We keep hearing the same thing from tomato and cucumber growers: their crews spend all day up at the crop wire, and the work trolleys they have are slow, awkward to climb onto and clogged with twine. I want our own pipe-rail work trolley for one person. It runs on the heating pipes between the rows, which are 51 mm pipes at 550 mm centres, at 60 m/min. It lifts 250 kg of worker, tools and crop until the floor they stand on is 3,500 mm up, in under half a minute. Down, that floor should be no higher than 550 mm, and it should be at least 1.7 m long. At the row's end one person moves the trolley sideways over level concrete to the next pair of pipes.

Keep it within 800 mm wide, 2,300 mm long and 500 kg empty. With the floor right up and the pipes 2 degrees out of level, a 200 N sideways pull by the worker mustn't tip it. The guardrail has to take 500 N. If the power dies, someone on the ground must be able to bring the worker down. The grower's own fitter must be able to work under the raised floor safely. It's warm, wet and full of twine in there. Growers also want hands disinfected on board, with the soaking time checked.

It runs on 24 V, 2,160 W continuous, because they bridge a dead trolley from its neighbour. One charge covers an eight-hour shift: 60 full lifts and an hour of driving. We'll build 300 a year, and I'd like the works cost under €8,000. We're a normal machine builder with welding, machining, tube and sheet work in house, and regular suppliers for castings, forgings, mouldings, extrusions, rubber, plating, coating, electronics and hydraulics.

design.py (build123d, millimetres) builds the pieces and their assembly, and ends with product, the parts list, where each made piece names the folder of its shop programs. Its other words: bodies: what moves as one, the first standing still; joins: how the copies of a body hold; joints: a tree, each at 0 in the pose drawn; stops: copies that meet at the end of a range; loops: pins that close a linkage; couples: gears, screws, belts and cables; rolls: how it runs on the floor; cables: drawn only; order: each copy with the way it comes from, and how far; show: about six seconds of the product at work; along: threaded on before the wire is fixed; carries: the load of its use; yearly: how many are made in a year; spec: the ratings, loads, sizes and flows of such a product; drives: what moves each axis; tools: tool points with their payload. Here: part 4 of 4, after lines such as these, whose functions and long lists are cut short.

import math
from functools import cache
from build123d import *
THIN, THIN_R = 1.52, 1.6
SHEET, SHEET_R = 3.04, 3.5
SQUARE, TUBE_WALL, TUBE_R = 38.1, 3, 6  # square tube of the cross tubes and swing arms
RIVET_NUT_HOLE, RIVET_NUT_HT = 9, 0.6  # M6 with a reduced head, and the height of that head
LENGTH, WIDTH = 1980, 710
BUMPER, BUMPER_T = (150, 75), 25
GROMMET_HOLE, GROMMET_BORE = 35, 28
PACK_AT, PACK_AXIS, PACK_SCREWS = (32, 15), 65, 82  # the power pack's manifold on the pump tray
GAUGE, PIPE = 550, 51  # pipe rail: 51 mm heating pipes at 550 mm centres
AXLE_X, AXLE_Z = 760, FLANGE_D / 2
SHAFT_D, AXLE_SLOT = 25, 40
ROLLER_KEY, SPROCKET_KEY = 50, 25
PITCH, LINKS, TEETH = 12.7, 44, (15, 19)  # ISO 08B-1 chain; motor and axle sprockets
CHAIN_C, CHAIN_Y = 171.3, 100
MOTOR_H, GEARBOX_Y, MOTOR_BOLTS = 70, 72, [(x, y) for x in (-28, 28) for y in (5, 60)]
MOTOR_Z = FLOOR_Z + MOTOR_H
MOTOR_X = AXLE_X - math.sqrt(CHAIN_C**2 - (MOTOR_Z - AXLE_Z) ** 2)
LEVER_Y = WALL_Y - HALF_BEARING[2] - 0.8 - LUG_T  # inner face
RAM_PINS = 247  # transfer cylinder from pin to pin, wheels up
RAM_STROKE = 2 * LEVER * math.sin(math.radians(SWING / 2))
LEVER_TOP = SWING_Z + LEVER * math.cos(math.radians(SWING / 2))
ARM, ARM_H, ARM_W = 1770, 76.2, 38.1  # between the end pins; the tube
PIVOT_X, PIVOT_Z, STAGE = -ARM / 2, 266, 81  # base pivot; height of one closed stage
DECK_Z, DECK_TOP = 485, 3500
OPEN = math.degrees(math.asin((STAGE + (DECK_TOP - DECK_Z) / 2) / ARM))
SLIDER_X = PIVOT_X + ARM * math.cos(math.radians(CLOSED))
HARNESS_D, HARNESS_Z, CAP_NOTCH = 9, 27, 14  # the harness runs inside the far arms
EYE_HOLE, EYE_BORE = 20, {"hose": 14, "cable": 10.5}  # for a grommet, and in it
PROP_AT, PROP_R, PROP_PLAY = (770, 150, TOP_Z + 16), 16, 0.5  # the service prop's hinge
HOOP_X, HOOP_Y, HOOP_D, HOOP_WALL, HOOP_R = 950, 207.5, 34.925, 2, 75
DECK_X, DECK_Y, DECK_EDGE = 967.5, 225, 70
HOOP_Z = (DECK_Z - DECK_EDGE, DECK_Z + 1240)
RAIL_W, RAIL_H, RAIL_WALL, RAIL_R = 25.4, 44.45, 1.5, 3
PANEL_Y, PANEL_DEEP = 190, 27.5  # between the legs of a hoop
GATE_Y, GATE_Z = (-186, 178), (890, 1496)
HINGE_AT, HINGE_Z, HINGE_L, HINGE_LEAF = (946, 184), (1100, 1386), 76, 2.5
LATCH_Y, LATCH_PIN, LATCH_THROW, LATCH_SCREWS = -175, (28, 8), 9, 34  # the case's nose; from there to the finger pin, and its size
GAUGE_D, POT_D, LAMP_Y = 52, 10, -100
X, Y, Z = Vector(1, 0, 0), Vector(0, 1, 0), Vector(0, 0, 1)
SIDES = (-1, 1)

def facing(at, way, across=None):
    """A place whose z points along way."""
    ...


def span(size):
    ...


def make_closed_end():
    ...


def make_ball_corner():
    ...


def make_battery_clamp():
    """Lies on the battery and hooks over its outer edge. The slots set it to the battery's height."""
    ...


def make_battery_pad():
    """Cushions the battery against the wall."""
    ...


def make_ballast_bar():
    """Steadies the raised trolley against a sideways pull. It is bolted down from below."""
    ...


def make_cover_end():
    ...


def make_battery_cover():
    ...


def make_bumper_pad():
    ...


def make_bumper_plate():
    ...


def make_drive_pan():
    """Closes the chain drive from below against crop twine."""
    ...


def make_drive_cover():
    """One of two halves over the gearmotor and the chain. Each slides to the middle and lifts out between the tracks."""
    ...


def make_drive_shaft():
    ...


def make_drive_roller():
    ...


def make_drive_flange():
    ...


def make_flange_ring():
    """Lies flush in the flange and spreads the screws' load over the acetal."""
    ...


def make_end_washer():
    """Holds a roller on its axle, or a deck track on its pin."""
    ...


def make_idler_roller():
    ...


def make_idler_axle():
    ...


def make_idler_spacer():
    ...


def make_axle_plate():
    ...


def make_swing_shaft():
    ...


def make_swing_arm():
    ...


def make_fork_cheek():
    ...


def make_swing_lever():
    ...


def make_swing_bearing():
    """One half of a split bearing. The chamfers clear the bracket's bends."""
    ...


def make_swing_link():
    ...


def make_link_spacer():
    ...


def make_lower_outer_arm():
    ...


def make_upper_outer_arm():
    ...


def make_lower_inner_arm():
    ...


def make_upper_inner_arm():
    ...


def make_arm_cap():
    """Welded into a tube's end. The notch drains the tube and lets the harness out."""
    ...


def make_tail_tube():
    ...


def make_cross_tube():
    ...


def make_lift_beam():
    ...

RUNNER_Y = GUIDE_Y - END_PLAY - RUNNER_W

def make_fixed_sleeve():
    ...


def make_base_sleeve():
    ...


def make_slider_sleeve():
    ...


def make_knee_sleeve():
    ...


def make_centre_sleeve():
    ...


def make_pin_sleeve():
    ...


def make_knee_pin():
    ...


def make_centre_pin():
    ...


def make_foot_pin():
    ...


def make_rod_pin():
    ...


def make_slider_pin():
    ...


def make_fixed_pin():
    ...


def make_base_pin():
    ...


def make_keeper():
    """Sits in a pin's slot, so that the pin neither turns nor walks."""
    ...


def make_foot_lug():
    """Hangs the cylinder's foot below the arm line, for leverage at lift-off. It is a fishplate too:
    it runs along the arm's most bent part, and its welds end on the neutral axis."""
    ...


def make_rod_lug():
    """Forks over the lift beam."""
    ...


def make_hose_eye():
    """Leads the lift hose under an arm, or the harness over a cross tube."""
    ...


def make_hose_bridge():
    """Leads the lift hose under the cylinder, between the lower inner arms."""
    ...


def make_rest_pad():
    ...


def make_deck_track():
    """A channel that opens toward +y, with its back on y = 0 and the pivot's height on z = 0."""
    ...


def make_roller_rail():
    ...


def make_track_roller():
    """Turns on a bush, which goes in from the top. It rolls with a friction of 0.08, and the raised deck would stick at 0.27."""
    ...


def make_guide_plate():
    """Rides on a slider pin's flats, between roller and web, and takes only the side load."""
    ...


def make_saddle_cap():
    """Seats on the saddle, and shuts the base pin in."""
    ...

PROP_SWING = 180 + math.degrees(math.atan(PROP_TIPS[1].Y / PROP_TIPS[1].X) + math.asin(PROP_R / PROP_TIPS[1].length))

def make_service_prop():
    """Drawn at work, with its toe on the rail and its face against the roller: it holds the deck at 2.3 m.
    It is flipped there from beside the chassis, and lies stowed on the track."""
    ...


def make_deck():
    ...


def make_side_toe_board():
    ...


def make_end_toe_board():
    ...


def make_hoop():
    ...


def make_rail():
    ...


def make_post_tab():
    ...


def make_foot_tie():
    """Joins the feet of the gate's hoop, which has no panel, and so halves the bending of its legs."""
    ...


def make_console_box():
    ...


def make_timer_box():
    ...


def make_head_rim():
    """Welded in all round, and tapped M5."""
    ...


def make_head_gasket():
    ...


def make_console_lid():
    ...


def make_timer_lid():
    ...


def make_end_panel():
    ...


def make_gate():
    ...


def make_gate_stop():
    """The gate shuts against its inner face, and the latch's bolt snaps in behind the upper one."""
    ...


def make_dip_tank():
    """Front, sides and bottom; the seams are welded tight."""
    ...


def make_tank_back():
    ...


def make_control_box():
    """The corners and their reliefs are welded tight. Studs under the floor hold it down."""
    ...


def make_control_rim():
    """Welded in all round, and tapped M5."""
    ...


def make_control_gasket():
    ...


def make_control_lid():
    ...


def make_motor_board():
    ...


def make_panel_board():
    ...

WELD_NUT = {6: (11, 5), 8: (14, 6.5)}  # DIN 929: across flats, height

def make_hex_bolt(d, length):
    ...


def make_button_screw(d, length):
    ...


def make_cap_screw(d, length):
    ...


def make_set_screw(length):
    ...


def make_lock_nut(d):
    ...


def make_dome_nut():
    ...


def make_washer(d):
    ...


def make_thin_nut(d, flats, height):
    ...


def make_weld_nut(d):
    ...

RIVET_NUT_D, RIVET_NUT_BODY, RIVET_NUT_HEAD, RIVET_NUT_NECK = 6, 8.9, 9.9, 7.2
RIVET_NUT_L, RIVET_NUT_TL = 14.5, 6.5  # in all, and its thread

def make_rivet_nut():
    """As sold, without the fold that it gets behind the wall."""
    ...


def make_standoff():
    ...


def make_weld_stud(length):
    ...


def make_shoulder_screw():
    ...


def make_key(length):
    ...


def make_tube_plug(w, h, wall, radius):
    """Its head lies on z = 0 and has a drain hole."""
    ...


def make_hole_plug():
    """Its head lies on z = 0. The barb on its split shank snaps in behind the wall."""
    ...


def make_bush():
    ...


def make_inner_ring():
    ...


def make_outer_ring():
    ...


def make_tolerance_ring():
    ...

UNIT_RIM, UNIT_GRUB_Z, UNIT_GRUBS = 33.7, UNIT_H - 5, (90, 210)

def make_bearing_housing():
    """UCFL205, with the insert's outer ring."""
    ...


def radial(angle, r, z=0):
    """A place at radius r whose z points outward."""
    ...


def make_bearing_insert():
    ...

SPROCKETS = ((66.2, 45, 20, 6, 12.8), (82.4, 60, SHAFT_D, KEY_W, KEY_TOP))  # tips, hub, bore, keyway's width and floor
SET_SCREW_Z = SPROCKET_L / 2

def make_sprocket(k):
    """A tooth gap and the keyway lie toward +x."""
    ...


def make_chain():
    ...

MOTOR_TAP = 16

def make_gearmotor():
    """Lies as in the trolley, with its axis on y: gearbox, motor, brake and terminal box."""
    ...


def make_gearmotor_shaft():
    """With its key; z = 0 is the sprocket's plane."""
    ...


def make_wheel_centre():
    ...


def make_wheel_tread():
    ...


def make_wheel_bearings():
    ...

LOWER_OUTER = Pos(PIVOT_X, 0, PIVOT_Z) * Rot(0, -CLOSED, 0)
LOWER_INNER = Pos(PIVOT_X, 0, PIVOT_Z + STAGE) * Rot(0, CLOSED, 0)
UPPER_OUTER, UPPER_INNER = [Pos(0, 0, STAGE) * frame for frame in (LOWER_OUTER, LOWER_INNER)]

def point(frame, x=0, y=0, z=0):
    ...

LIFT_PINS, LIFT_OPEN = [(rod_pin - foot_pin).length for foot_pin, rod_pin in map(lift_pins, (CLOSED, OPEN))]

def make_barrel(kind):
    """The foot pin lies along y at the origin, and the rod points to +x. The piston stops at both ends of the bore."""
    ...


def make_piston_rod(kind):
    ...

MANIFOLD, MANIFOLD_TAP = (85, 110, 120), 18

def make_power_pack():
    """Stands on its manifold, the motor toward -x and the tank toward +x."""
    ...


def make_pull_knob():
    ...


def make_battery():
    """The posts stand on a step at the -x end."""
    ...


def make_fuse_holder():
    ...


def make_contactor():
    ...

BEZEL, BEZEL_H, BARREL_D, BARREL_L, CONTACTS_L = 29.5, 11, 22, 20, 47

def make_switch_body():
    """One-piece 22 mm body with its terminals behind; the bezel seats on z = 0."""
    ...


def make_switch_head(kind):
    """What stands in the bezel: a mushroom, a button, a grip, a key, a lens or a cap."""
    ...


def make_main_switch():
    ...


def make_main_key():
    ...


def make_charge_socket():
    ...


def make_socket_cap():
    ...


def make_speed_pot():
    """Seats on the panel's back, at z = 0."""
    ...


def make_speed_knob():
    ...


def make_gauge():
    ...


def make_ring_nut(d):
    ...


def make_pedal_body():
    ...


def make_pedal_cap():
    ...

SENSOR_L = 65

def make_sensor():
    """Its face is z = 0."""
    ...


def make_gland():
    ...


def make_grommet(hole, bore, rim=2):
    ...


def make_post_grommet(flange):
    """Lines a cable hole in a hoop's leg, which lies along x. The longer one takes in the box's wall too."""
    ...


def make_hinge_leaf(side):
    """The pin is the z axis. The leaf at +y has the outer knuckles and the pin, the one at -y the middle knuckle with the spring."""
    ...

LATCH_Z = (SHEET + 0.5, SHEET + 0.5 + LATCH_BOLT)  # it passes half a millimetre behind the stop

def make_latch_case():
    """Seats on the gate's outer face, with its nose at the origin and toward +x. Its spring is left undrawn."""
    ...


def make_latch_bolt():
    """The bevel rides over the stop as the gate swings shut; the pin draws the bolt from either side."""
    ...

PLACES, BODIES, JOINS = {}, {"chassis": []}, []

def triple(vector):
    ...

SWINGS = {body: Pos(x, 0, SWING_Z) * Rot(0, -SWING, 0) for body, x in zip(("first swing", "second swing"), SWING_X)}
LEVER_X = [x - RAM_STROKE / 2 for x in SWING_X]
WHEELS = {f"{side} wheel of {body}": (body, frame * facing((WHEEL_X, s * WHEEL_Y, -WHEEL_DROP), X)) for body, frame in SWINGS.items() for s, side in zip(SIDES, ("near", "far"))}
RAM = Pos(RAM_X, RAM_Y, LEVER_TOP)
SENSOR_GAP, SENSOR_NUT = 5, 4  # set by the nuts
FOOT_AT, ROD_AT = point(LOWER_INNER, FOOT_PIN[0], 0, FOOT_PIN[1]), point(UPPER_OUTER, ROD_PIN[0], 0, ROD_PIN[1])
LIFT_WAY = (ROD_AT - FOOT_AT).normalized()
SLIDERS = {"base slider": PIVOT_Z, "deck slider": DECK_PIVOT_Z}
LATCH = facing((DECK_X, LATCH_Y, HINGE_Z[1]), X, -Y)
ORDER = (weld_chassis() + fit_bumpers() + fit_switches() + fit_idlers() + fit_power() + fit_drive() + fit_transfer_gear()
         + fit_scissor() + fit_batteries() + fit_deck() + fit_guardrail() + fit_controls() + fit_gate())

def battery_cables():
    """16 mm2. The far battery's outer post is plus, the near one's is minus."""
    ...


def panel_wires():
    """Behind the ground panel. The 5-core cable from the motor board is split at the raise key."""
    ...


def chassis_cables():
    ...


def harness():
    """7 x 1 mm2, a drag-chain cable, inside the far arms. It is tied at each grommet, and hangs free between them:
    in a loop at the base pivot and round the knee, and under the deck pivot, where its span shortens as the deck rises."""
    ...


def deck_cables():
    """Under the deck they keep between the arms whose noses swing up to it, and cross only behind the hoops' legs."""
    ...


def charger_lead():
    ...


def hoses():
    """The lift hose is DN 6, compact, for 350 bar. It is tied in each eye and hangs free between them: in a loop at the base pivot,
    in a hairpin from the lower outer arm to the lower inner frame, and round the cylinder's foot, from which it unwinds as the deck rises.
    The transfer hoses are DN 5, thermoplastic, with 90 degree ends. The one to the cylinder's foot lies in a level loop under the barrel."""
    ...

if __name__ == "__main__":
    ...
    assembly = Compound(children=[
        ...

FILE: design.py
        *[place * make_closed_end() for place in PLACES["Closed end"]],  # Closed end
        *[place * make_ball_corner() for place in PLACES["Ball corner"]],  # Ball corner
        *[place * make_cover_end() for place in PLACES["Cover end"]],  # Cover end

        *[place * make_weld_nut(6) for place in PLACES["Weld nut M6"]],  # Weld nut M6
        *[place * make_bumper_pad() for place in PLACES["Bumper pad"]],  # Bumper pad
        *[place * make_bumper_plate() for place in PLACES["Bumper plate"]],  # Bumper plate
        *[place * make_button_screw(8, 45) for place in PLACES["Button screw M8x45"]],  # Button screw M8x45
        *[place * make_lock_nut(8) for place in PLACES["Lock nut M8"]],  # Lock nut M8
        *[place * make_main_switch() for place in PLACES["Main switch"]],  # Main switch
        *[place * make_main_key() for place in PLACES["Main switch head"]],  # Main switch head
        *[place * make_charge_socket() for place in PLACES["Charge socket"]],  # Charge socket
        *[place * make_socket_cap() for place in PLACES["Charge socket head"]],  # Charge socket head
        *[place * make_button_screw(5, 16) for place in PLACES["Button screw M5x16"]],  # Button screw M5x16
        *[place * make_switch_body() for place in PLACES["Control fuse"]],  # Control fuse
        *[place * make_switch_head("lens") for place in PLACES["Control fuse head"]],  # Control fuse head
        *[place * make_switch_body() for place in PLACES["Raise key"]],  # Raise key
        *[place * make_switch_head("key") for place in PLACES["Raise key head"]],  # Raise key head
        *[place * make_ring_nut(BARREL_D) for place in PLACES["Switch nut"]],  # Switch nut
        *[place * make_switch_body() for place in PLACES["Stop fuse"]],  # Stop fuse
        *[place * make_switch_head("lens") for place in PLACES["Stop fuse head"]],  # Stop fuse head
        *[place * make_switch_body() for place in PLACES["Stop button"]],  # Stop button
        *[place * make_switch_head("mushroom") for place in PLACES["Stop button head"]],  # Stop button head
        *[place * make_pull_knob() for place in PLACES["Lowering knob"]],  # Lowering knob
        *[place * make_thin_nut(10, 16, 5) for place in PLACES["Thin nut M10"]],  # Thin nut M10
        *[place * make_idler_axle() for place in PLACES["Idler axle"]],  # Idler axle
        *[place * make_axle_plate() for place in PLACES["Axle plate"]],  # Axle plate
        *[place * make_idler_roller() for place in PLACES["Idler roller"]],  # Idler roller
        *[place * make_inner_ring() for place in PLACES["Bearing inner ring"]],  # Bearing inner ring
        *[place * make_outer_ring() for place in PLACES["Bearing outer ring"]],  # Bearing outer ring
        *[place * make_tolerance_ring() for place in PLACES["Tolerance ring"]],  # Tolerance ring
        *[place * make_idler_spacer() for place in PLACES["Idler spacer"]],  # Idler spacer
        *[place * make_end_washer() for place in PLACES["End washer"]],  # End washer
        *[place * make_hex_bolt(10, 25) for place in PLACES["Bolt M10x25"]],  # Bolt M10x25
        *[place * make_hex_bolt(12, 30) for place in PLACES["Bolt M12x30"]],  # Bolt M12x30
        *[place * make_washer(12) for place in PLACES["Washer M12"]],  # Washer M12
        *[place * make_lock_nut(12) for place in PLACES["Lock nut M12"]],  # Lock nut M12
        *[place * make_drive_shaft() for place in PLACES["Drive shaft"]],  # Drive shaft
        *[place * make_key(SPROCKET_KEY) for place in PLACES["Key 8x7x25"]],  # Key 8x7x25
        *[place * make_sprocket(1) for place in PLACES["Axle sprocket"]],  # Axle sprocket
        *[place * make_set_screw(10) for place in PLACES["Set screw M6x10"]],  # Set screw M6x10
        *[place * make_bearing_housing() for place in PLACES["Bearing unit"]],  # Bearing unit
        *[place * make_bearing_insert() for place in PLACES["Bearing unit ring"]],  # Bearing unit ring
        *[place * make_set_screw(6) for place in PLACES["Set screw M6x6"]],  # Set screw M6x6
        *[place * make_key(ROLLER_KEY) for place in PLACES["Key 8x7x50"]],  # Key 8x7x50
        *[place * make_drive_roller() for place in PLACES["Drive roller"]],  # Drive roller
        *[place * make_drive_flange() for place in PLACES["Drive flange"]],  # Drive flange
        *[place * make_flange_ring() for place in PLACES["Flange ring"]],  # Flange ring
        *[place * make_cap_screw(6, 35) for place in PLACES["Cap screw M6x35"]],  # Cap screw M6x35
        *[place * make_hex_bolt(12, 35) for place in PLACES["Bolt M12x35"]],  # Bolt M12x35
        *[place * make_gearmotor() for place in PLACES["Gearmotor"]],  # Gearmotor
        *[place * make_gearmotor_shaft() for place in PLACES["Gearmotor shaft"]],  # Gearmotor shaft
        *[place * make_sprocket(0) for place in PLACES["Motor sprocket"]],  # Motor sprocket
        *[place * make_washer(8) for place in PLACES["Washer M8"]],  # Washer M8
        *[place * make_hex_bolt(8, 16) for place in PLACES["Bolt M8x16"]],  # Bolt M8x16
        *[place * make_chain() for place in PLACES["Chain"]],  # Chain
        *[place * make_drive_pan() for place in PLACES["Drive pan"]],  # Drive pan
        *[place * make_hex_bolt(6, 10) for place in PLACES["Bolt M6x10"]],  # Bolt M6x10
        *[place * make_drive_cover() for place in PLACES["Drive cover"]],  # Drive cover
        *[place * make_power_pack() for place in PLACES["Power pack"]],  # Power pack
        *[place * make_hex_bolt(10, 16) for place in PLACES["Bolt M10x16"]],  # Bolt M10x16
        *[place * make_contactor() for place in PLACES["Contactor"]],  # Contactor
        *[place * make_hex_bolt(6, 12) for place in PLACES["Bolt M6x12"]],  # Bolt M6x12
        *[place * make_fuse_holder() for place in PLACES["Fuse holder"]],  # Fuse holder
        *[place * make_grommet(GROMMET_HOLE, GROMMET_BORE) for place in PLACES["Grommet"]],  # Grommet
        *[place * make_control_box() for place in PLACES["Control box"]],  # Control box
        *[place * make_weld_stud(16) for place in PLACES["Box stud"]],  # Box stud
        *[place * make_control_rim() for place in PLACES["Control rim"]],  # Control rim
        *[place * make_control_gasket() for place in PLACES["Control gasket"]],  # Control gasket
        *[place * make_washer(5) for place in PLACES["Sealing washer M5"]],  # Sealing washer M5
        *[place * make_gland() for place in PLACES["Gland"]],  # Gland
        *[place * make_thin_nut(20, 26, 6) for place in PLACES["Gland nut"]],  # Gland nut
        *[place * make_standoff() for place in PLACES["Standoff"]],  # Standoff
        *[place * make_motor_board() for place in PLACES["Motor board"]],  # Motor board
        *[place * make_button_screw(3, 6) for place in PLACES["Pan screw M3x6"]],  # Pan screw M3x6
        *[place * make_button_screw(6, 10) for place in PLACES["Button screw M6x10"]],  # Button screw M6x10
        *[place * make_control_lid() for place in PLACES["Control lid"]],  # Control lid
        *[place * make_swing_shaft() for place in PLACES["Swing shaft"]],  # Swing shaft
        *[place * make_swing_lever() for place in PLACES["Swing lever"]],  # Swing lever
        *[place * make_swing_arm() for place in PLACES["Swing arm"]],  # Swing arm
        *[place * make_fork_cheek() for place in PLACES["Fork cheek"]],  # Fork cheek
        *[place * make_tube_plug(SQUARE, SQUARE, TUBE_WALL, TUBE_R) for place in PLACES["Arm plug"]],  # Arm plug
        *[place * make_wheel_centre() for place in PLACES["Wheel centre"]],  # Wheel centre
        *[place * make_wheel_tread() for place in PLACES["Wheel tread"]],  # Wheel tread
        *[place * make_wheel_bearings() for place in PLACES["Wheel bearings"]],  # Wheel bearings
        *[place * make_hex_bolt(12, 80) for place in PLACES["Bolt M12x80"]],  # Bolt M12x80
        *[place * make_hex_bolt(12, 40) for place in PLACES["Bolt M12x40"]],  # Bolt M12x40
        *[place * make_swing_bearing() for place in PLACES["Swing bearing"]],  # Swing bearing
        *[place * make_hex_bolt(8, 70) for place in PLACES["Bolt M8x70"]],  # Bolt M8x70
        *[place * make_thin_nut(18, 24, SENSOR_NUT) for place in PLACES["Sensor nut"]],  # Sensor nut
        *[place * make_sensor() for place in PLACES["Proximity sensor"]],  # Proximity sensor
        *[place * make_sensor() for place in PLACES["Pipe sensor"]],  # Pipe sensor
        *[place * make_swing_link() for place in PLACES["Swing link"]],  # Swing link
        *[place * make_link_spacer() for place in PLACES["Link spacer"]],  # Link spacer
        *[place * make_barrel("transfer") for place in PLACES["Transfer barrel"]],  # Transfer barrel
        *[place * make_piston_rod("transfer") for place in PLACES["Transfer rod"]],  # Transfer rod
        *[place * make_shoulder_screw() for place in PLACES["Shoulder screw"]],  # Shoulder screw
        *[place * make_thin_nut(12, 18, 6) for place in PLACES["Thin nut M12"]],  # Thin nut M12
        *[place * make_lower_inner_arm() for place in PLACES["Lower inner arm"]],  # Lower inner arm
        *[place * make_knee_sleeve() for place in PLACES["Knee sleeve"]],  # Knee sleeve
        *[place * make_centre_sleeve() for place in PLACES["Centre sleeve"]],  # Centre sleeve
        *[place * make_slider_sleeve() for place in PLACES["Slider sleeve"]],  # Slider sleeve
        *[place * make_cross_tube() for place in PLACES["Cross tube"]],  # Cross tube
        *[place * make_arm_cap() for place in PLACES["Arm cap"]],  # Arm cap
        *[place * make_bush() for place in PLACES["Bush"]],  # Bush
        *[place * make_foot_lug() for place in PLACES["Foot lug"]],  # Foot lug
        *[place * make_hose_bridge() for place in PLACES["Hose bridge"]],  # Hose bridge
        *[place * make_lower_outer_arm() for place in PLACES["Lower outer arm"]],  # Lower outer arm
        *[place * make_base_sleeve() for place in PLACES["Base sleeve"]],  # Base sleeve
        *[place * make_fixed_sleeve() for place in PLACES["Fixed sleeve"]],  # Fixed sleeve
        *[place * make_pin_sleeve() for place in PLACES["Pin sleeve"]],  # Pin sleeve
        *[place * make_tail_tube() for place in PLACES["Tail tube"]],  # Tail tube
        *[place * make_grommet(CAP_NOTCH, HARNESS_D + 0.2, 1) for place in PLACES["Cap grommet"]],  # Cap grommet
        *[place * make_hose_eye() for place in PLACES["Hose eye"]],  # Hose eye
        *[place * make_rest_pad() for place in PLACES["Rest pad"]],  # Rest pad
        *[place * make_grommet(EYE_HOLE, EYE_BORE["hose"]) for place in PLACES["Hose grommet"]],  # Hose grommet
        *[place * make_grommet(EYE_HOLE, EYE_BORE["cable"]) for place in PLACES["Cable grommet"]],  # Cable grommet
        *[place * make_rivet_nut() for place in PLACES["Rivet nut"]],  # Rivet nut
        *[place * make_centre_pin() for place in PLACES["Centre pin"]],  # Centre pin
        *[place * make_keeper() for place in PLACES["Keeper"]],  # Keeper
        *[place * make_hex_bolt(6, 20) for place in PLACES["Bolt M6x20"]],  # Bolt M6x20
        *[place * make_upper_outer_arm() for place in PLACES["Upper outer arm"]],  # Upper outer arm
        *[place * make_lift_beam() for place in PLACES["Lift beam"]],  # Lift beam
        *[place * make_rod_lug() for place in PLACES["Rod lug"]],  # Rod lug
        *[place * make_upper_inner_arm() for place in PLACES["Upper inner arm"]],  # Upper inner arm
        *[place * make_knee_pin() for place in PLACES["Knee pin"]],  # Knee pin
        *[place * make_barrel("lift") for place in PLACES["Lift barrel"]],  # Lift barrel
        *[place * make_piston_rod("lift") for place in PLACES["Lift rod"]],  # Lift rod
        *[place * make_foot_pin() for place in PLACES["Foot pin"]],  # Foot pin
        *[place * make_rod_pin() for place in PLACES["Rod pin"]],  # Rod pin
        *[place * make_fixed_pin() for place in PLACES["Fixed pin"]],  # Fixed pin
        *[place * make_slider_pin() for place in PLACES["Slider pin"]],  # Slider pin
        *[place * make_base_pin() for place in PLACES["Base pin"]],  # Base pin
        *[place * make_track_roller() for place in PLACES["Track roller"]],  # Track roller
        *[place * make_guide_plate() for place in PLACES["Guide plate"]],  # Guide plate
        *[place * make_saddle_cap() for place in PLACES["Saddle cap"]],  # Saddle cap
        *[place * make_cap_screw(8, 25) for place in PLACES["Cap screw M8x25"]],  # Cap screw M8x25
        *[place * make_service_prop() for place in PLACES["Service prop"]],  # Service prop
        *[place * make_weld_nut(8) for place in PLACES["Weld nut M8"]],  # Weld nut M8
        *[place * make_deck_track() for place in PLACES["Deck track"]],  # Deck track
        *[place * make_roller_rail() for place in PLACES["Deck rail"]],  # Deck rail
        *[place * make_battery_pad() for place in PLACES["Battery pad"]],  # Battery pad
        *[place * make_ballast_bar() for place in PLACES["Ballast bar"]],  # Ballast bar
        *[place * make_battery() for place in PLACES["Battery"]],  # Battery
        *[place * make_battery_clamp() for place in PLACES["Battery clamp"]],  # Battery clamp
        *[place * make_washer(6) for place in PLACES["Washer M6"]],  # Washer M6
        *[place * make_hex_bolt(6, 16) for place in PLACES["Bolt M6x16"]],  # Bolt M6x16
        *[place * make_lock_nut(6) for place in PLACES["Lock nut M6"]],  # Lock nut M6
        *[place * make_battery_cover() for place in PLACES["Battery cover"]],  # Battery cover
        *[place * make_pedal_body() for place in PLACES["Foot switch"]],  # Foot switch
        *[place * make_pedal_cap() for place in PLACES["Foot switch cap"]],  # Foot switch cap
        *[place * make_ring_nut(72) for place in PLACES["Foot switch nut"]],  # Foot switch nut
        *[place * make_side_toe_board() for place in PLACES["Side toe board"]],  # Side toe board
        *[place * make_end_toe_board() for place in PLACES["End toe board"]],  # End toe board
        *[place * make_deck() for place in PLACES["Deck"]],  # Deck
        *[place * make_button_screw(8, 16) for place in PLACES["Button screw M8x16"]],  # Button screw M8x16
        *[place * make_hoop() for place in PLACES["Hoop"]],  # Hoop
        *[place * make_rail() for place in PLACES["Rail"]],  # Rail
        *[place * make_post_tab() for place in PLACES["Post tab"]],  # Post tab
        *[place * make_console_box() for place in PLACES["Console box"]],  # Console box
        *[place * make_timer_box() for place in PLACES["Timer box"]],  # Timer box
        *[place * make_end_panel() for place in PLACES["End panel"]],  # End panel
        *[place * make_gate_stop() for place in PLACES["Gate stop"]],  # Gate stop
        *[place * make_foot_tie() for place in PLACES["Foot tie"]],  # Foot tie
        *[place * make_head_rim() for place in PLACES["Head rim"]],  # Head rim
        *[place * make_head_gasket() for place in PLACES["Head gasket"]],  # Head gasket
        *[place * make_hole_plug() for place in PLACES["Hole plug"]],  # Hole plug
        *[place * make_tube_plug(HOOP_D, HOOP_D, HOOP_WALL, HOOP_D / 2) for place in PLACES["Hoop plug"]],  # Hoop plug
        *[place * make_post_grommet(HOOP_D / 2) for place in PLACES["Post grommet"]],  # Post grommet
        *[place * make_post_grommet(HOOP_Y - PANEL_Y + THIN) for place in PLACES["Box grommet"]],  # Box grommet
        *[place * make_button_screw(8, 20) for place in PLACES["Button screw M8x20"]],  # Button screw M8x20
        *[place * make_panel_board() for place in PLACES["Panel board"]],  # Panel board
        *[place * make_switch_body() for place in PLACES["Selector"]],  # Selector
        *[place * make_switch_head("grip") for place in PLACES["Selector head"]],  # Selector head
        *[place * make_switch_body() for place in PLACES["Buzzer"]],  # Buzzer
        *[place * make_switch_head("button") for place in PLACES["Buzzer head"]],  # Buzzer head
        *[place * make_switch_body() for place in PLACES["Push button"]],  # Push button
        *[place * make_switch_head("button") for place in PLACES["Push button head"]],  # Push button head
        *[place * make_speed_pot() for place in PLACES["Speed pot"]],  # Speed pot
        *[place * make_speed_knob() for place in PLACES["Speed knob"]],  # Speed knob
        *[place * make_gauge() for place in PLACES["Gauge"]],  # Gauge
        *[place * make_ring_nut(GAUGE_D) for place in PLACES["Gauge nut"]],  # Gauge nut
        *[place * make_console_lid() for place in PLACES["Console lid"]],  # Console lid
        *[place * make_switch_body() for place in PLACES["Timer lamp"]],  # Timer lamp
        *[place * make_switch_head("lens") for place in PLACES["Timer lamp head"]],  # Timer lamp head
        *[place * make_sensor() for place in PLACES["Hand sensor"]],  # Hand sensor
        *[place * make_timer_lid() for place in PLACES["Timer lid"]],  # Timer lid
        *[place * make_hinge_leaf(1) for place in PLACES["Hinge post leaf"]],  # Hinge post leaf
        *[place * make_hinge_leaf(-1) for place in PLACES["Hinge gate leaf"]],  # Hinge gate leaf
        *[place * make_gate() for place in PLACES["Gate"]],  # Gate
        *[place * make_weld_stud(10) for place in PLACES["Weld stud"]],  # Weld stud
        *[place * make_latch_case() for place in PLACES["Latch case"]],  # Latch case
        *[place * make_latch_bolt() for place in PLACES["Latch bolt"]],  # Latch bolt
        *[place * make_tank_back() for place in PLACES["Tank back"]],  # Tank back
        *[place * make_dip_tank() for place in PLACES["Dip tank"]],  # Dip tank
        *[place * make_lock_nut(5) for place in PLACES["Lock nut M5"]],  # Lock nut M5
        *[place * make_button_screw(5, 10) for place in PLACES["Button screw M5x10"]],  # Button screw M5x10
        *[place * make_dome_nut() for place in PLACES["Dome nut M6"]],  # Dome nut M6
    ])


# ======================================================================== product
DARK, GREEN = "#3f444c paint", "#1fa83a paint"
S235, S355, STAINLESS = "mild steel S235", "structural steel S355", "stainless steel 304"


def made(material, finish, *names):
    return {name: {"folder": name.lower().replace(" ", "_"), "material": material, "finish": finish} for name in names}


def bought(name, material, finish, grams, *threads, **more):
    return {"bought": name, "material": material, "finish": finish, "grams": grams, **({"threads": list(threads)} if threads else {}), **more}


def thread(male, d, pitch, start, end):
    return {"male": male, "d": d, "pitch": pitch, "from": triple(start), "to": triple(end)}


def tapped(d, pitch, place, depth):
    return thread(False, d, pitch, point(place), point(place, 0, 0, -depth))


def device(name, title, finish, grams):
    """A 22 mm panel device: its body and what stands in the bezel."""
    return {name: bought(title, "PA6", "black plastic", grams, thread(True, BARREL_D, 1.5, -0.5 * Z, -BARREL_L * Z)), name + " head": bought(title, "PA6", finish, 10)}


def sprocket(k, grams):
    _, hub, bore, key, _ = SPROCKETS[k]
    return bought(f"sprocket 08B-1, {TEETH[k]} teeth, bore {bore}, keyway {key}", "steel C45", "steel", grams, *[tapped(6, 1, radial(angle, hub / 2, SET_SCREW_Z), (hub - bore) / 2) for angle in (0, 90)])


STANDARDS = {"Bolt": "ISO4017", "Button screw": "ISO7380", "Cap screw": "ISO4762", "Pan screw": "ISO7045", "Set screw": "ISO4026", "Lock nut": "ISO7040", "Thin nut": "ISO4035", "Dome nut": "DIN1587", "Washer": "ISO7089", "Sealing washer": "NYLON"}
GEARMOTOR = "gear motor 24 V DC 370 W, 3600 rpm, 15:1, with spring brake"
UNIT = "two-bolt flange bearing UCFL205, sealed, with grease nipple"
WHEEL = "heavy-duty wheel 80 x 40, polyurethane on cast iron, two ball bearings 6201, 200 kg"
LIFT_CYLINDER = "hydraulic cylinder 50/36 x 690, single-acting, with hose-burst valve, bronze-bushed eyes with grease nipples for 25 mm pins, 200 bar"
RAM_CYLINDER = "hydraulic cylinder 25/16 x 115, double-acting, eye ends for 16 mm pins, 200 bar"
PACK_NAME = ("hydraulic power pack 24 V 1200 W, 200 bar, 2.5 l tank, with start relay, relief and check valves, "
             "a solenoid lowering valve with a cable-pulled hand release and a 4 l/min flow regulator, and two solenoid diverter valves, vented to the tank at rest, "
             "with a 1.8 l/min flow regulator and a double pilot-operated check valve")
PEDAL_NAME = "foot switch 24 V, flush deck button, contactless, IP67"
HINGE = "spring hinge 76 x 43, self-closing, 1.5 N m, stainless"
LATCH_NAME = "slam latch 56 x 48, sprung bolt with a finger pin to both sides"
MAIN_NAME, SOCKET_NAME = "battery main switch 24 V 100 A, two-hole flange, M8 studs, removable key", "charge and jump-start socket 24 V 120 A, 2 poles, two-hole flange, M8 studs, with cap"

PIECES = {
    **made(S235, DARK, "Inner wall", "Pump tray", "Motor tray", "Drive bulkhead", "Notch tray", "Cross member", "Ram anchor", "Battery tray", "Side shell", "Notched end", "Closed end", "Cover end",
           "Bumper plate", "Drive pan", "Drive cover", "Battery clamp", "Battery cover", "Control box", "Control lid", "Swing arm", "Fork cheek", "Base track", "Anchor rib", "Stop recess",
           "Prop track", "Prop ear", "Pivot saddle", "Swing bracket", "Sensor strip", "Control rim"),
    **made(S355, DARK, "Swing shaft", "Swing lever", "Swing link", "Roller rail"),
    "Deck rail": {"folder": "roller_rail", "material": S355, "finish": GREEN},
    **made("cast steel", DARK, "Ball corner"),
    **made("rubber EPDM", "black rubber", "Bumper pad", "Rest pad", "Battery pad"),
    **made("foam", "black rubber", "Control gasket", "Head gasket"),  # closed-cell EPDM
    **made(S355, GREEN, "Lower outer arm", "Lower inner arm", "Upper outer arm", "Upper inner arm", "Tail tube", "Cross tube", "Lift beam", "Foot lug", "Rod lug",
           "Base sleeve", "Fixed sleeve", "Slider sleeve", "Knee sleeve", "Centre sleeve", "Pin sleeve"),
    **made(S235, GREEN, "Arm cap", "Hose eye", "Hose bridge", "Deck track"),
    **made("alloy steel 42CrMo4", "chrome", "Knee pin", "Centre pin", "Foot pin", "Rod pin", "Slider pin", "Fixed pin", "Base pin"),
    **made(S235, "zinc steel", "Keeper", "Service prop", "Axle plate", "Idler spacer", "Flange ring", "End washer", "Link spacer", "Ballast bar"),
    **made(S355, "zinc steel", "Idler axle", "Drive roller", "Saddle cap"),
    **made("steel C45", "zinc steel", "Track roller"),
    **made("alloy steel 42CrMo4", "steel", "Drive shaft"),  # quenched and tempered as sold
    **made("acetal (POM)", "white plastic", "Drive flange", "Idler roller", "Swing bearing", "Guide plate"),
    **made(STAINLESS, "stainless steel", "Deck", "Hoop", "Rail", "Post tab", "Console box", "Console lid", "Timer box", "Timer lid", "End panel", "Gate", "Gate stop", "Dip tank", "Tank back",
           "Foot tie", "Head rim", "Side toe board", "End toe board"),
    **made("FR4", "green plastic", "Motor board", "Panel board"),
    **{name: {"bought": f"{STANDARDS[kind]} {size}", **({"finish": "stainless steel"} if kind == "Button screw" else {})} for name in PLACES for kind, _, size in [name.rpartition(" ")] if kind in STANDARDS},
    "Standoff": {"bought": "STANDOFF M3x8"},
    "Weld stud": bought("weld stud M6 x 10, ISO 13918 PT, A2", STAINLESS, "stainless steel", 2, thread(True, 6, 1, 2 * Z, 10 * Z)),
    "Box stud": bought("weld stud M6 x 16, ISO 13918 PT, steel", "mild steel", "steel", 4, thread(True, 6, 1, 2 * Z, 16 * Z)),
    **{f"Weld nut M{d}": bought(f"hexagon weld nut DIN 929 M{d}, steel", "mild steel", finish, grams, thread(False, d, pitch, -0.7 * Z, WELD_NUT[d][1] * Z)) for d, pitch, grams, finish in ((6, 1, 3, DARK), (8, 1.25, 6, GREEN))},
    "Rivet nut": bought("blind rivet nut M6, reduced head, sheet 0.5-3, steel", "zinc steel", "zinc steel", 3.36,
                        thread(False, RIVET_NUT_D, 1, (RIVET_NUT_HT - RIVET_NUT_L + RIVET_NUT_TL) * Z, (RIVET_NUT_HT - RIVET_NUT_L) * Z)),
    "Shoulder screw": bought("shoulder screw 16 x 20, M12, ISO 7379, 12.9", "alloy steel 12.9", "blackened steel", 78, thread(True, 12, 1.75, -4 * Z, -18 * Z)),
    **{name: bought(f"ribbed tube end plug for tube {size}", "LDPE", "black plastic", 4) for name, size in (("Arm plug", "38.1 x 38.1 x 3"), ("Hoop plug", "dia. 35 x 2"))},
    "Tolerance ring": bought("tolerance ring AN 52 x 15, stainless", "stainless spring steel 301", "stainless steel", 7),
    **{f"Key 8x7x{length}": bought(f"parallel key DIN6885 A 8 x 7 x {length}, steel C45", "steel C45", "bright steel", grams) for length, grams in ((SPROCKET_KEY, 10), (ROLLER_KEY, 21))},
    "Hole plug": bought("vented blanking plug for a 10 mm hole", "LDPE", "black plastic", 1),
    "Bush": bought("flanged composite bush 25 x 28 x 16.5, flange 35", "mild steel strip with sintered bronze and PTFE lining", "tin-plated steel", 19),
    "Bearing inner ring": {"bought": "BEARING 6205"},
    "Bearing outer ring": {"bought": "BEARING 6205"},
    "Bearing unit": bought(UNIT, "cast iron", "green paint", 535),
    "Bearing unit ring": bought(UNIT, "bearing steel 100Cr6", "bright steel", 86, *[tapped(6, 1, radial(angle, UNIT_RIM / 2, UNIT_GRUB_Z), (UNIT_RIM - SHAFT_D) / 2) for angle in UNIT_GRUBS]),
    "Motor sprocket": sprocket(0, 341),
    "Axle sprocket": sprocket(1, 596),
    "Chain": bought(f"roller chain 08B-1, simplex, {LINKS} pitches", "steel", "nickel", 390),
    "Gearmotor": bought(GEARMOTOR, "aluminium", "black paint", 7500, *[tapped(8, 1.25, facing((x, y, -MOTOR_H), -Z), MOTOR_TAP) for x, y in MOTOR_BOLTS]),
    "Gearmotor shaft": bought(GEARMOTOR, "steel", "steel", 175),
    "Wheel centre": bought(WHEEL, "cast iron", "grey paint", 543),
    "Wheel tread": bought(WHEEL, "polyurethane", "red plastic", 87),
    "Wheel bearings": bought(WHEEL, "bearing steel", "steel", 92),
    "Lift barrel": bought(LIFT_CYLINDER, "steel", "black paint", 7950),
    "Lift rod": bought(LIFT_CYLINDER, "steel, hard chromed", "chrome", 8300),
    "Transfer barrel": bought(RAM_CYLINDER, "steel", "black paint", 1050),
    "Transfer rod": bought(RAM_CYLINDER, "steel, hard chromed", "chrome", 480),
    "Power pack": bought(PACK_NAME, "aluminium", "grey paint", 12500,
                         *[tapped(10, 1.5, facing((0, y, 0), -Z), MANIFOLD_TAP) for y in span(PACK_SCREWS)]),
    "Lowering knob": bought("pull knob with Bowden cable, M10 bulkhead", "PA6", "red plastic", 40, thread(True, 10, 1.5, -0.5 * Z, -20 * Z)),
    "Battery": bought("battery 12 V 110 Ah, sealed lead-acid, front terminals M8", "ABS", "grey plastic", 33000),
    "Fuse holder": bought("fuse holder with bolt-down fuse 100 A 32 V", "PA6-GF30", "black plastic", 90),
    "Contactor": bought("DC contactor 100 A, coil 24 V 7 W", "PA6-GF30", "black plastic", 430),
    **device("Stop button", "emergency stop button 22 mm, 40 mm head, twist release, 1 NC, 10 A", "red plastic", 35),
    "Main switch": bought(MAIN_NAME, "PA6-GF30", "black plastic", 130),
    "Main switch head": bought(MAIN_NAME, "PA6", "red plastic", 10),
    "Charge socket": bought(SOCKET_NAME, "PA6-GF30", "black plastic", 120),
    "Charge socket head": bought(SOCKET_NAME, "PA6", "black plastic", 6),
    **{key: piece for name in ("Stop fuse", "Control fuse") for key, piece in device(name, "panel fuse holder for a 22 mm hole, with 10 x 38 fuse 4 A", "black plastic", 30).items()},
    **device("Raise key", "key switch 22 mm, spring return, 1 NO, 24 V", "nickel", 45),
    **device("Buzzer", "panel buzzer 22 mm, 24 V 0.5 W, 85 dB", "black plastic", 20),
    **device("Push button", "push button 22 mm, momentary, flush, 1 NO, 24 V", "white plastic", 25),
    **device("Selector", "selector switch 22 mm, 3 positions, 2 NO, 24 V", "black plastic", 35),
    **device("Timer lamp", "signal lamp 22 mm, LED, 24 V 0.5 W", "red plastic", 15),
    **{name: bought(f"panel ring nut M{d} x 1.5", "PA6", "black plastic", grams, thread(False, d, 1.5, 0 * Z, 6 * Z))
       for name, d, grams in (("Switch nut", BARREL_D, 3), ("Gauge nut", GAUGE_D, 6), ("Foot switch nut", 72, 9))},
    "Speed pot": bought("contactless rotary potentiometer 5 V, shaft 6, bush M10", "aluminium", "aluminium", 30, thread(True, POT_D, 1.5, 0.5 * Z, 8 * Z)),
    "Speed knob": bought("control knob for shaft 6 mm, skirt 38, with its scale", "ABS", "black plastic", 8),
    "Gauge": bought("battery and tilt display 52 mm, 24 V 0.5 W", "ABS", "black plastic", 90, thread(True, GAUGE_D, 1.5, -0.5 * Z, -14 * Z)),
    "Foot switch": bought(PEDAL_NAME, "aluminium", "dark grey paint", 280, thread(True, 72, 1.5, -0.5 * Z, -14 * Z)),
    "Foot switch cap": bought(PEDAL_NAME, "rubber EPDM", "black rubber", 45),
    **{name: bought(f"{kind}, M18 x 1, 24 V, PNP", "brass", "nickel", 60, thread(True, 18, 1, 0 * Z, -SENSOR_L * Z))
       for name, kind in (("Proximity sensor", "inductive proximity sensor, range 8 mm"), ("Pipe sensor", "inductive proximity sensor, range 20 mm"),
                          ("Hand sensor", "diffuse photoelectric sensor with background suppression, range set to 220 mm"))},
    "Sensor nut": bought("sensor nut M18 x 1", "brass", "nickel", 8, thread(False, 18, 1, 0 * Z, SENSOR_NUT * Z)),
    "Gland": bought("cable gland M20 x 1.5, nylon, with an insert of one to three holes", "PA6", "light grey plastic", 13, thread(True, 20, 1.5, 0 * Z, -9 * Z)),
    "Gland nut": bought("gland locknut M20 x 1.5, nylon", "PA6", "light grey plastic", 2, thread(False, 20, 1.5, 0 * Z, 6 * Z)),
    "Grommet": bought("rubber grommet for a 35 mm hole, 35 x 28, 3 mm panel", "rubber", "black rubber", 6, flexible=True),
    **{f"{kind.capitalize()} grommet": bought(f"rubber grommet for a 20 mm hole, 20 x {bore}, 3 mm panel", "rubber", "black rubber", 2, flexible=True) for kind, bore in EYE_BORE.items()},
    "Cap grommet": bought("rubber grommet for a 14 mm hole, 14 x 9, 3 mm panel", "rubber", "black rubber", 1, flexible=True),
    **{name: bought(f"rubber sleeve grommet for a 12 mm hole, {grip} mm panel", "rubber", "black rubber", 2, flexible=True) for name, grip in (("Post grommet", 2), ("Box grommet", 3.5))},
    "Hinge post leaf": bought(HINGE, STAINLESS, "stainless steel", 70),
    "Hinge gate leaf": bought(HINGE, STAINLESS, "stainless steel", 55),
    "Latch case": bought(LATCH_NAME, STAINLESS, "stainless steel", 85),
    "Latch bolt": bought(LATCH_NAME, STAINLESS, "black paint", 50),
}


def joint(kind, name, on, moves, where, axis, travel=None, **more):
    return {"name": name, "type": kind, "on": on, "moves": moves, "at": triple(where), "axis": triple(axis), **({"range": [round(v, 2) for v in travel]} if travel else {}), **more}


def loop(first, second, where):
    return {"between": [first, second], "at": triple(where), "axis": triple(Y)}


STROKE = LIFT_OPEN - LIFT_PINS
SLIDE = SLIDER_X - PIVOT_X - ARM * math.cos(math.radians(OPEN))
GATE_TIP = Vector(HINGE_AT[1] - GATE_Y[0], HINGE_AT[0] + PANEL_DEEP - DECK_X)  # its inner edge, from the hinge
GATE_SWING = round(90 + math.degrees(math.asin((HOOP_Y - RAIL_W / 2 - HINGE_AT[1]) / GATE_TIP.length) - math.atan(GATE_TIP.Y / GATE_TIP.X)), 2)  # to the far mid rail
RUNNERS = {f"{side} roller of {slider}": (slider, (SLIDER_X, s * RUNNER_Y, z)) for slider, z in SLIDERS.items() for s, side in zip(SIDES, ("near", "far"))}
TOUCH_DOWN = 78  # here the transfer wheels meet the floor; the rest of the stroke lifts the rollers 25 mm

product = {
    "name": "Pipe-rail scissor trolley",
    "yearly": 300,
    "pieces": PIECES,
    "bodies": BODIES,
    "joins": JOINS,
    "joints": [
        joint("hinge", "drive", "chassis", "drive axle", (AXLE_X, 0, AXLE_Z), Y),
        joint("hinge", "motor", "chassis", "motor shaft", (MOTOR_X, CHAIN_Y, MOTOR_Z), Y),
        *[joint("hinge", body, "chassis", body, (-AXLE_X, s * GAUGE / 2, AXLE_Z), Y) for s, body in zip(SIDES, ("near idler", "far idler"))],
        joint("hinge", "base pivot", "chassis", "lower outer", point(LOWER_OUTER), -Y),
        joint("hinge", "lower centre", "lower outer", "lower inner", point(LOWER_OUTER, ARM / 2), Y),
        joint("hinge", "knee", "lower inner", "upper outer", point(UPPER_OUTER), -Y),
        joint("hinge", "upper centre", "upper outer", "upper inner", point(UPPER_OUTER, ARM / 2), Y),
        joint("hinge", "deck pivot", "upper inner", "deck", point(UPPER_INNER), -Y),
        joint("slide", "base slider", "chassis", "base slider", point(LOWER_INNER, ARM), -X, (0, SLIDE)),
        joint("slide", "deck slider", "deck", "deck slider", point(UPPER_OUTER, ARM), -X, (0, SLIDE)),
        *[joint("hinge", roller, slider, roller, where, Y) for roller, (slider, where) in RUNNERS.items()],
        joint("hinge", "prop", "chassis", "prop", PROP_AT, -Y, (0, PROP_SWING), after={"lift": round(STROKE)}),
        joint("hinge", "cylinder foot", "lower inner", "lift barrel", FOOT_AT, -Y),
        joint("slide", "lift", "lift barrel", "lift rod", ROD_AT, LIFT_WAY, (0, STROKE)),
        *[joint("hinge", body, "chassis", body, frame.position, Y) for body, frame in SWINGS.items()],
        joint("hinge", "link", "second swing", "link", (LEVER_X[1], LEVER_Y, LEVER_TOP), Y),
        joint("hinge", "transfer foot", "chassis", "transfer barrel", point(RAM), Y),
        joint("slide", "transfer", "transfer barrel", "transfer rod", point(RAM, RAM_PINS), X, (0, RAM_STROKE)),
        *[joint("hinge", wheel, body, wheel, hub.position, Plane(hub).z_dir) for wheel, (body, hub) in WHEELS.items()],
        joint("hinge", "gate", "deck", "gate", (*HINGE_AT, HINGE_Z[0]), -Z, (0, GATE_SWING), holds_by=["Hinge post leaf-1", "Hinge gate leaf-1"], after={"latch": LATCH_THROW}),
        joint("slide", "latch", "gate", "latch bolt", point(LATCH, 0, 0, sum(LATCH_Z) / 2), Y, (0, LATCH_THROW), holds_by=["Latch case-1", "Latch bolt-1"]),
    ],
    "stops": [{"joint": name, "at": round(value, 2), "between": pair} for name, value, *pair in (
        ("gate", 0, "Gate-1", "Gate stop-1"), ("gate", GATE_SWING, "Gate-1", "Rail-3"),
        ("latch", 0, "Latch bolt-1", "Latch case-1"), ("latch", LATCH_THROW, "Latch bolt-1", "Latch case-1"),
        ("prop", 0, "Service prop-1", "Prop track-1"), ("prop", PROP_SWING, "Service prop-1", "Roller rail-2"))],
    "loops": [
        loop("lower inner", "base slider", point(LOWER_INNER, ARM)),
        loop("upper inner", "lower outer", point(LOWER_OUTER, ARM)),
        loop("upper outer", "deck slider", point(UPPER_OUTER, ARM)),
        loop("lift rod", "upper outer", ROD_AT),
        loop("link", "first swing", (LEVER_X[0], LEVER_Y, LEVER_TOP)),
        loop("transfer rod", "second swing", point(RAM, RAM_PINS)),
    ],
    "couples": [
        {"follows": "motor", "drive": "drive", "between": ["Motor sprocket-1", "Axle sprocket-1"], "belt": "Chain-1"},
        *[{"follows": roller, "drive": slider, "between": [f"Track roller-{k + 1}", f"{'Roller' if k < 2 else 'Deck'} rail-{k % 2 + 1}"], "friction": True} for k, (roller, (slider, _)) in enumerate(RUNNERS.items())],
    ],

    "rolls": {"along": [1, 0, 0], "wheels": [["drive", "Drive flange-1", "Drive flange-2"], ["near idler", "Idler roller-1"], ["far idler", "Idler roller-2"]], "driven_by": "drive"},
    "drives": [
        {"joint": "drive", "by": ["Gearmotor-1", "Gearmotor shaft-1"], "rated": 14, "peak": 35, "speed": 1140, "brake": True},  # 0.37 kW through 19:1: 60 m/min on the pipes
        {"joint": "lift", "by": ["Lift barrel-1", "Lift rod-1"], "rated": 35000, "peak": 39000, "speed": 35, "brake": True},  # 180 and 200 bar. It lowers by weight, and a check valve is its brake
        {"joint": "transfer", "by": ["Transfer barrel-1", "Transfer rod-1"], "rated": 8800, "peak": 9800, "speed": 60, "brake": True},  # the same pressures; the pilot-operated check valve is its brake
    ],
    "tools": [{"on": "Deck-1", "at": [0, 0, DECK_Z], "payload_kg": 250}],
    "carries": [{"on": ["Deck-1"], "newtons": 2450}],
    # Supply: two 12 V 110 Ah batteries in series, 24 V, through a 100 A fuse, the main switch and the main contactor, in 16 mm2.
    #   24 V power rail, 70 A: the power pack's motor (70 A, through its start relay) or, in 0.4 m of 4 mm2, the motor board's bridge with its 30 A fuse.
    #     Nothing else hangs on it, so a gearmotor that runs on feeds neither the brake nor the logic.
    #   Socket, 16 mm2, on the battery side of the main switch: 20 A from the charger, or the pump's current from a second trolley when the batteries are dead.
    #   24 V control rail, 0.5 A, from the main switch through the 4 A control fuse: both controllers, sensors, display, lamp and buzzer.
    #   24 V stop rail, 2.5 A, from the main switch through the 4 A stop fuse, the chassis stop button, the harness, the console stop button and back:
    #     contactor's coil, brake, start relay, valves and the gate drivers' 12 V (0.1 A). Either button takes the current from all of them,
    #     so the spring brake falls in and stops the trolley from 1 m/s in about 0.6 m. The controller reads this rail, and wants the foot switch let go before it drives again.
    #   5 V and 3.3 V, 0.2 A: regulators on each board.
    # Ground panel, in the 5-core cable: both fuses, the stop button, and the raise key, which works the start relay without the controllers.
    # Motor board: H-bridge to the gearmotor (20 A; 48 A for two seconds, at peak torque) and a low-side output to its brake (1 A), both in the 4-core motor cable;
    #   four low-side outputs to the start relay and the three valves (1 A each), in the valve cable; three inputs for the proximity sensors
    #   (deck down, wheels up, on the pipes), each in its own cable; tilt sensor on the board; CAN to the panel board in the 7-core harness, with a TVS array at each end.
    # Panel board: inputs for up, down, direction, speed, wheel selector, foot switch and hand sensor; outputs for the display, the timer lamp and the buzzer.
    #   The foot switch and the timer box are reached by cables of 0.34 mm2 under the deck and inside the hoops.
    # Hydraulics: the pump feeds the lift cylinder through the check valve, and the deck comes down through the pressure-compensated regulator.
    #   Either diverter valve shuts the lift's port off and sends a metered flow to one side of the transfer cylinder.
    #   That pressure opens the other side's pilot-operated check valve, and its oil goes back through the idle diverter. At rest both sides are locked.
    # Interlocks, in the motor board: it drives and lifts only with the transfer wheels up, and lowers those only with the deck down.
    #   It reads the start relay's coil, and doesn't drive while the pump runs, even when the raise key has started it.
    #   Off the pipes it doesn't lift, and drives only with the deck down, at 30 m/min. With the deck raised it drives at 40 m/min at most.
    #   At 2 degrees of tilt the buzzer sounds, and lifting and raised travel stop. The buzzer also sounds while the deck comes down,
    #   and the deck waits 3 seconds when its sensor is met. Fully raised with its load, a trolley on this track tips at about 7 degrees.
    "cables": [*battery_cables(), *panel_wires(), *chassis_cables(), harness(), *deck_cables(), *hoses(), charger_lead()],
    "order": ORDER,
    "show": [
        {"move": {"latch": LATCH_THROW}, "seconds": 0.2},
        {"move": {"gate": 80}, "seconds": 0.5},
        {"move": {"gate": 0}, "seconds": 0.4},
        {"move": {"latch": 0}, "seconds": 0.1},
        {"move": {"drive": 360}, "seconds": 1.2, "steady": True},
        {"move": {"lift": round(STROKE)}, "seconds": 2},
        {"move": {"lift": 0}, "seconds": 1.4},
        {"move": {"transfer": TOUCH_DOWN}, "seconds": 0.6},
        {"move": {"transfer": 0}, "seconds": 0.5},
    ],
    "spec": {
        "size": [LENGTH + 2 * (BUMPER_T + SHEET), WIDTH, HOOP_Z[1]],
        "grams": 496000,
        "volts": 24,
        "watts": 2160,
    },
}
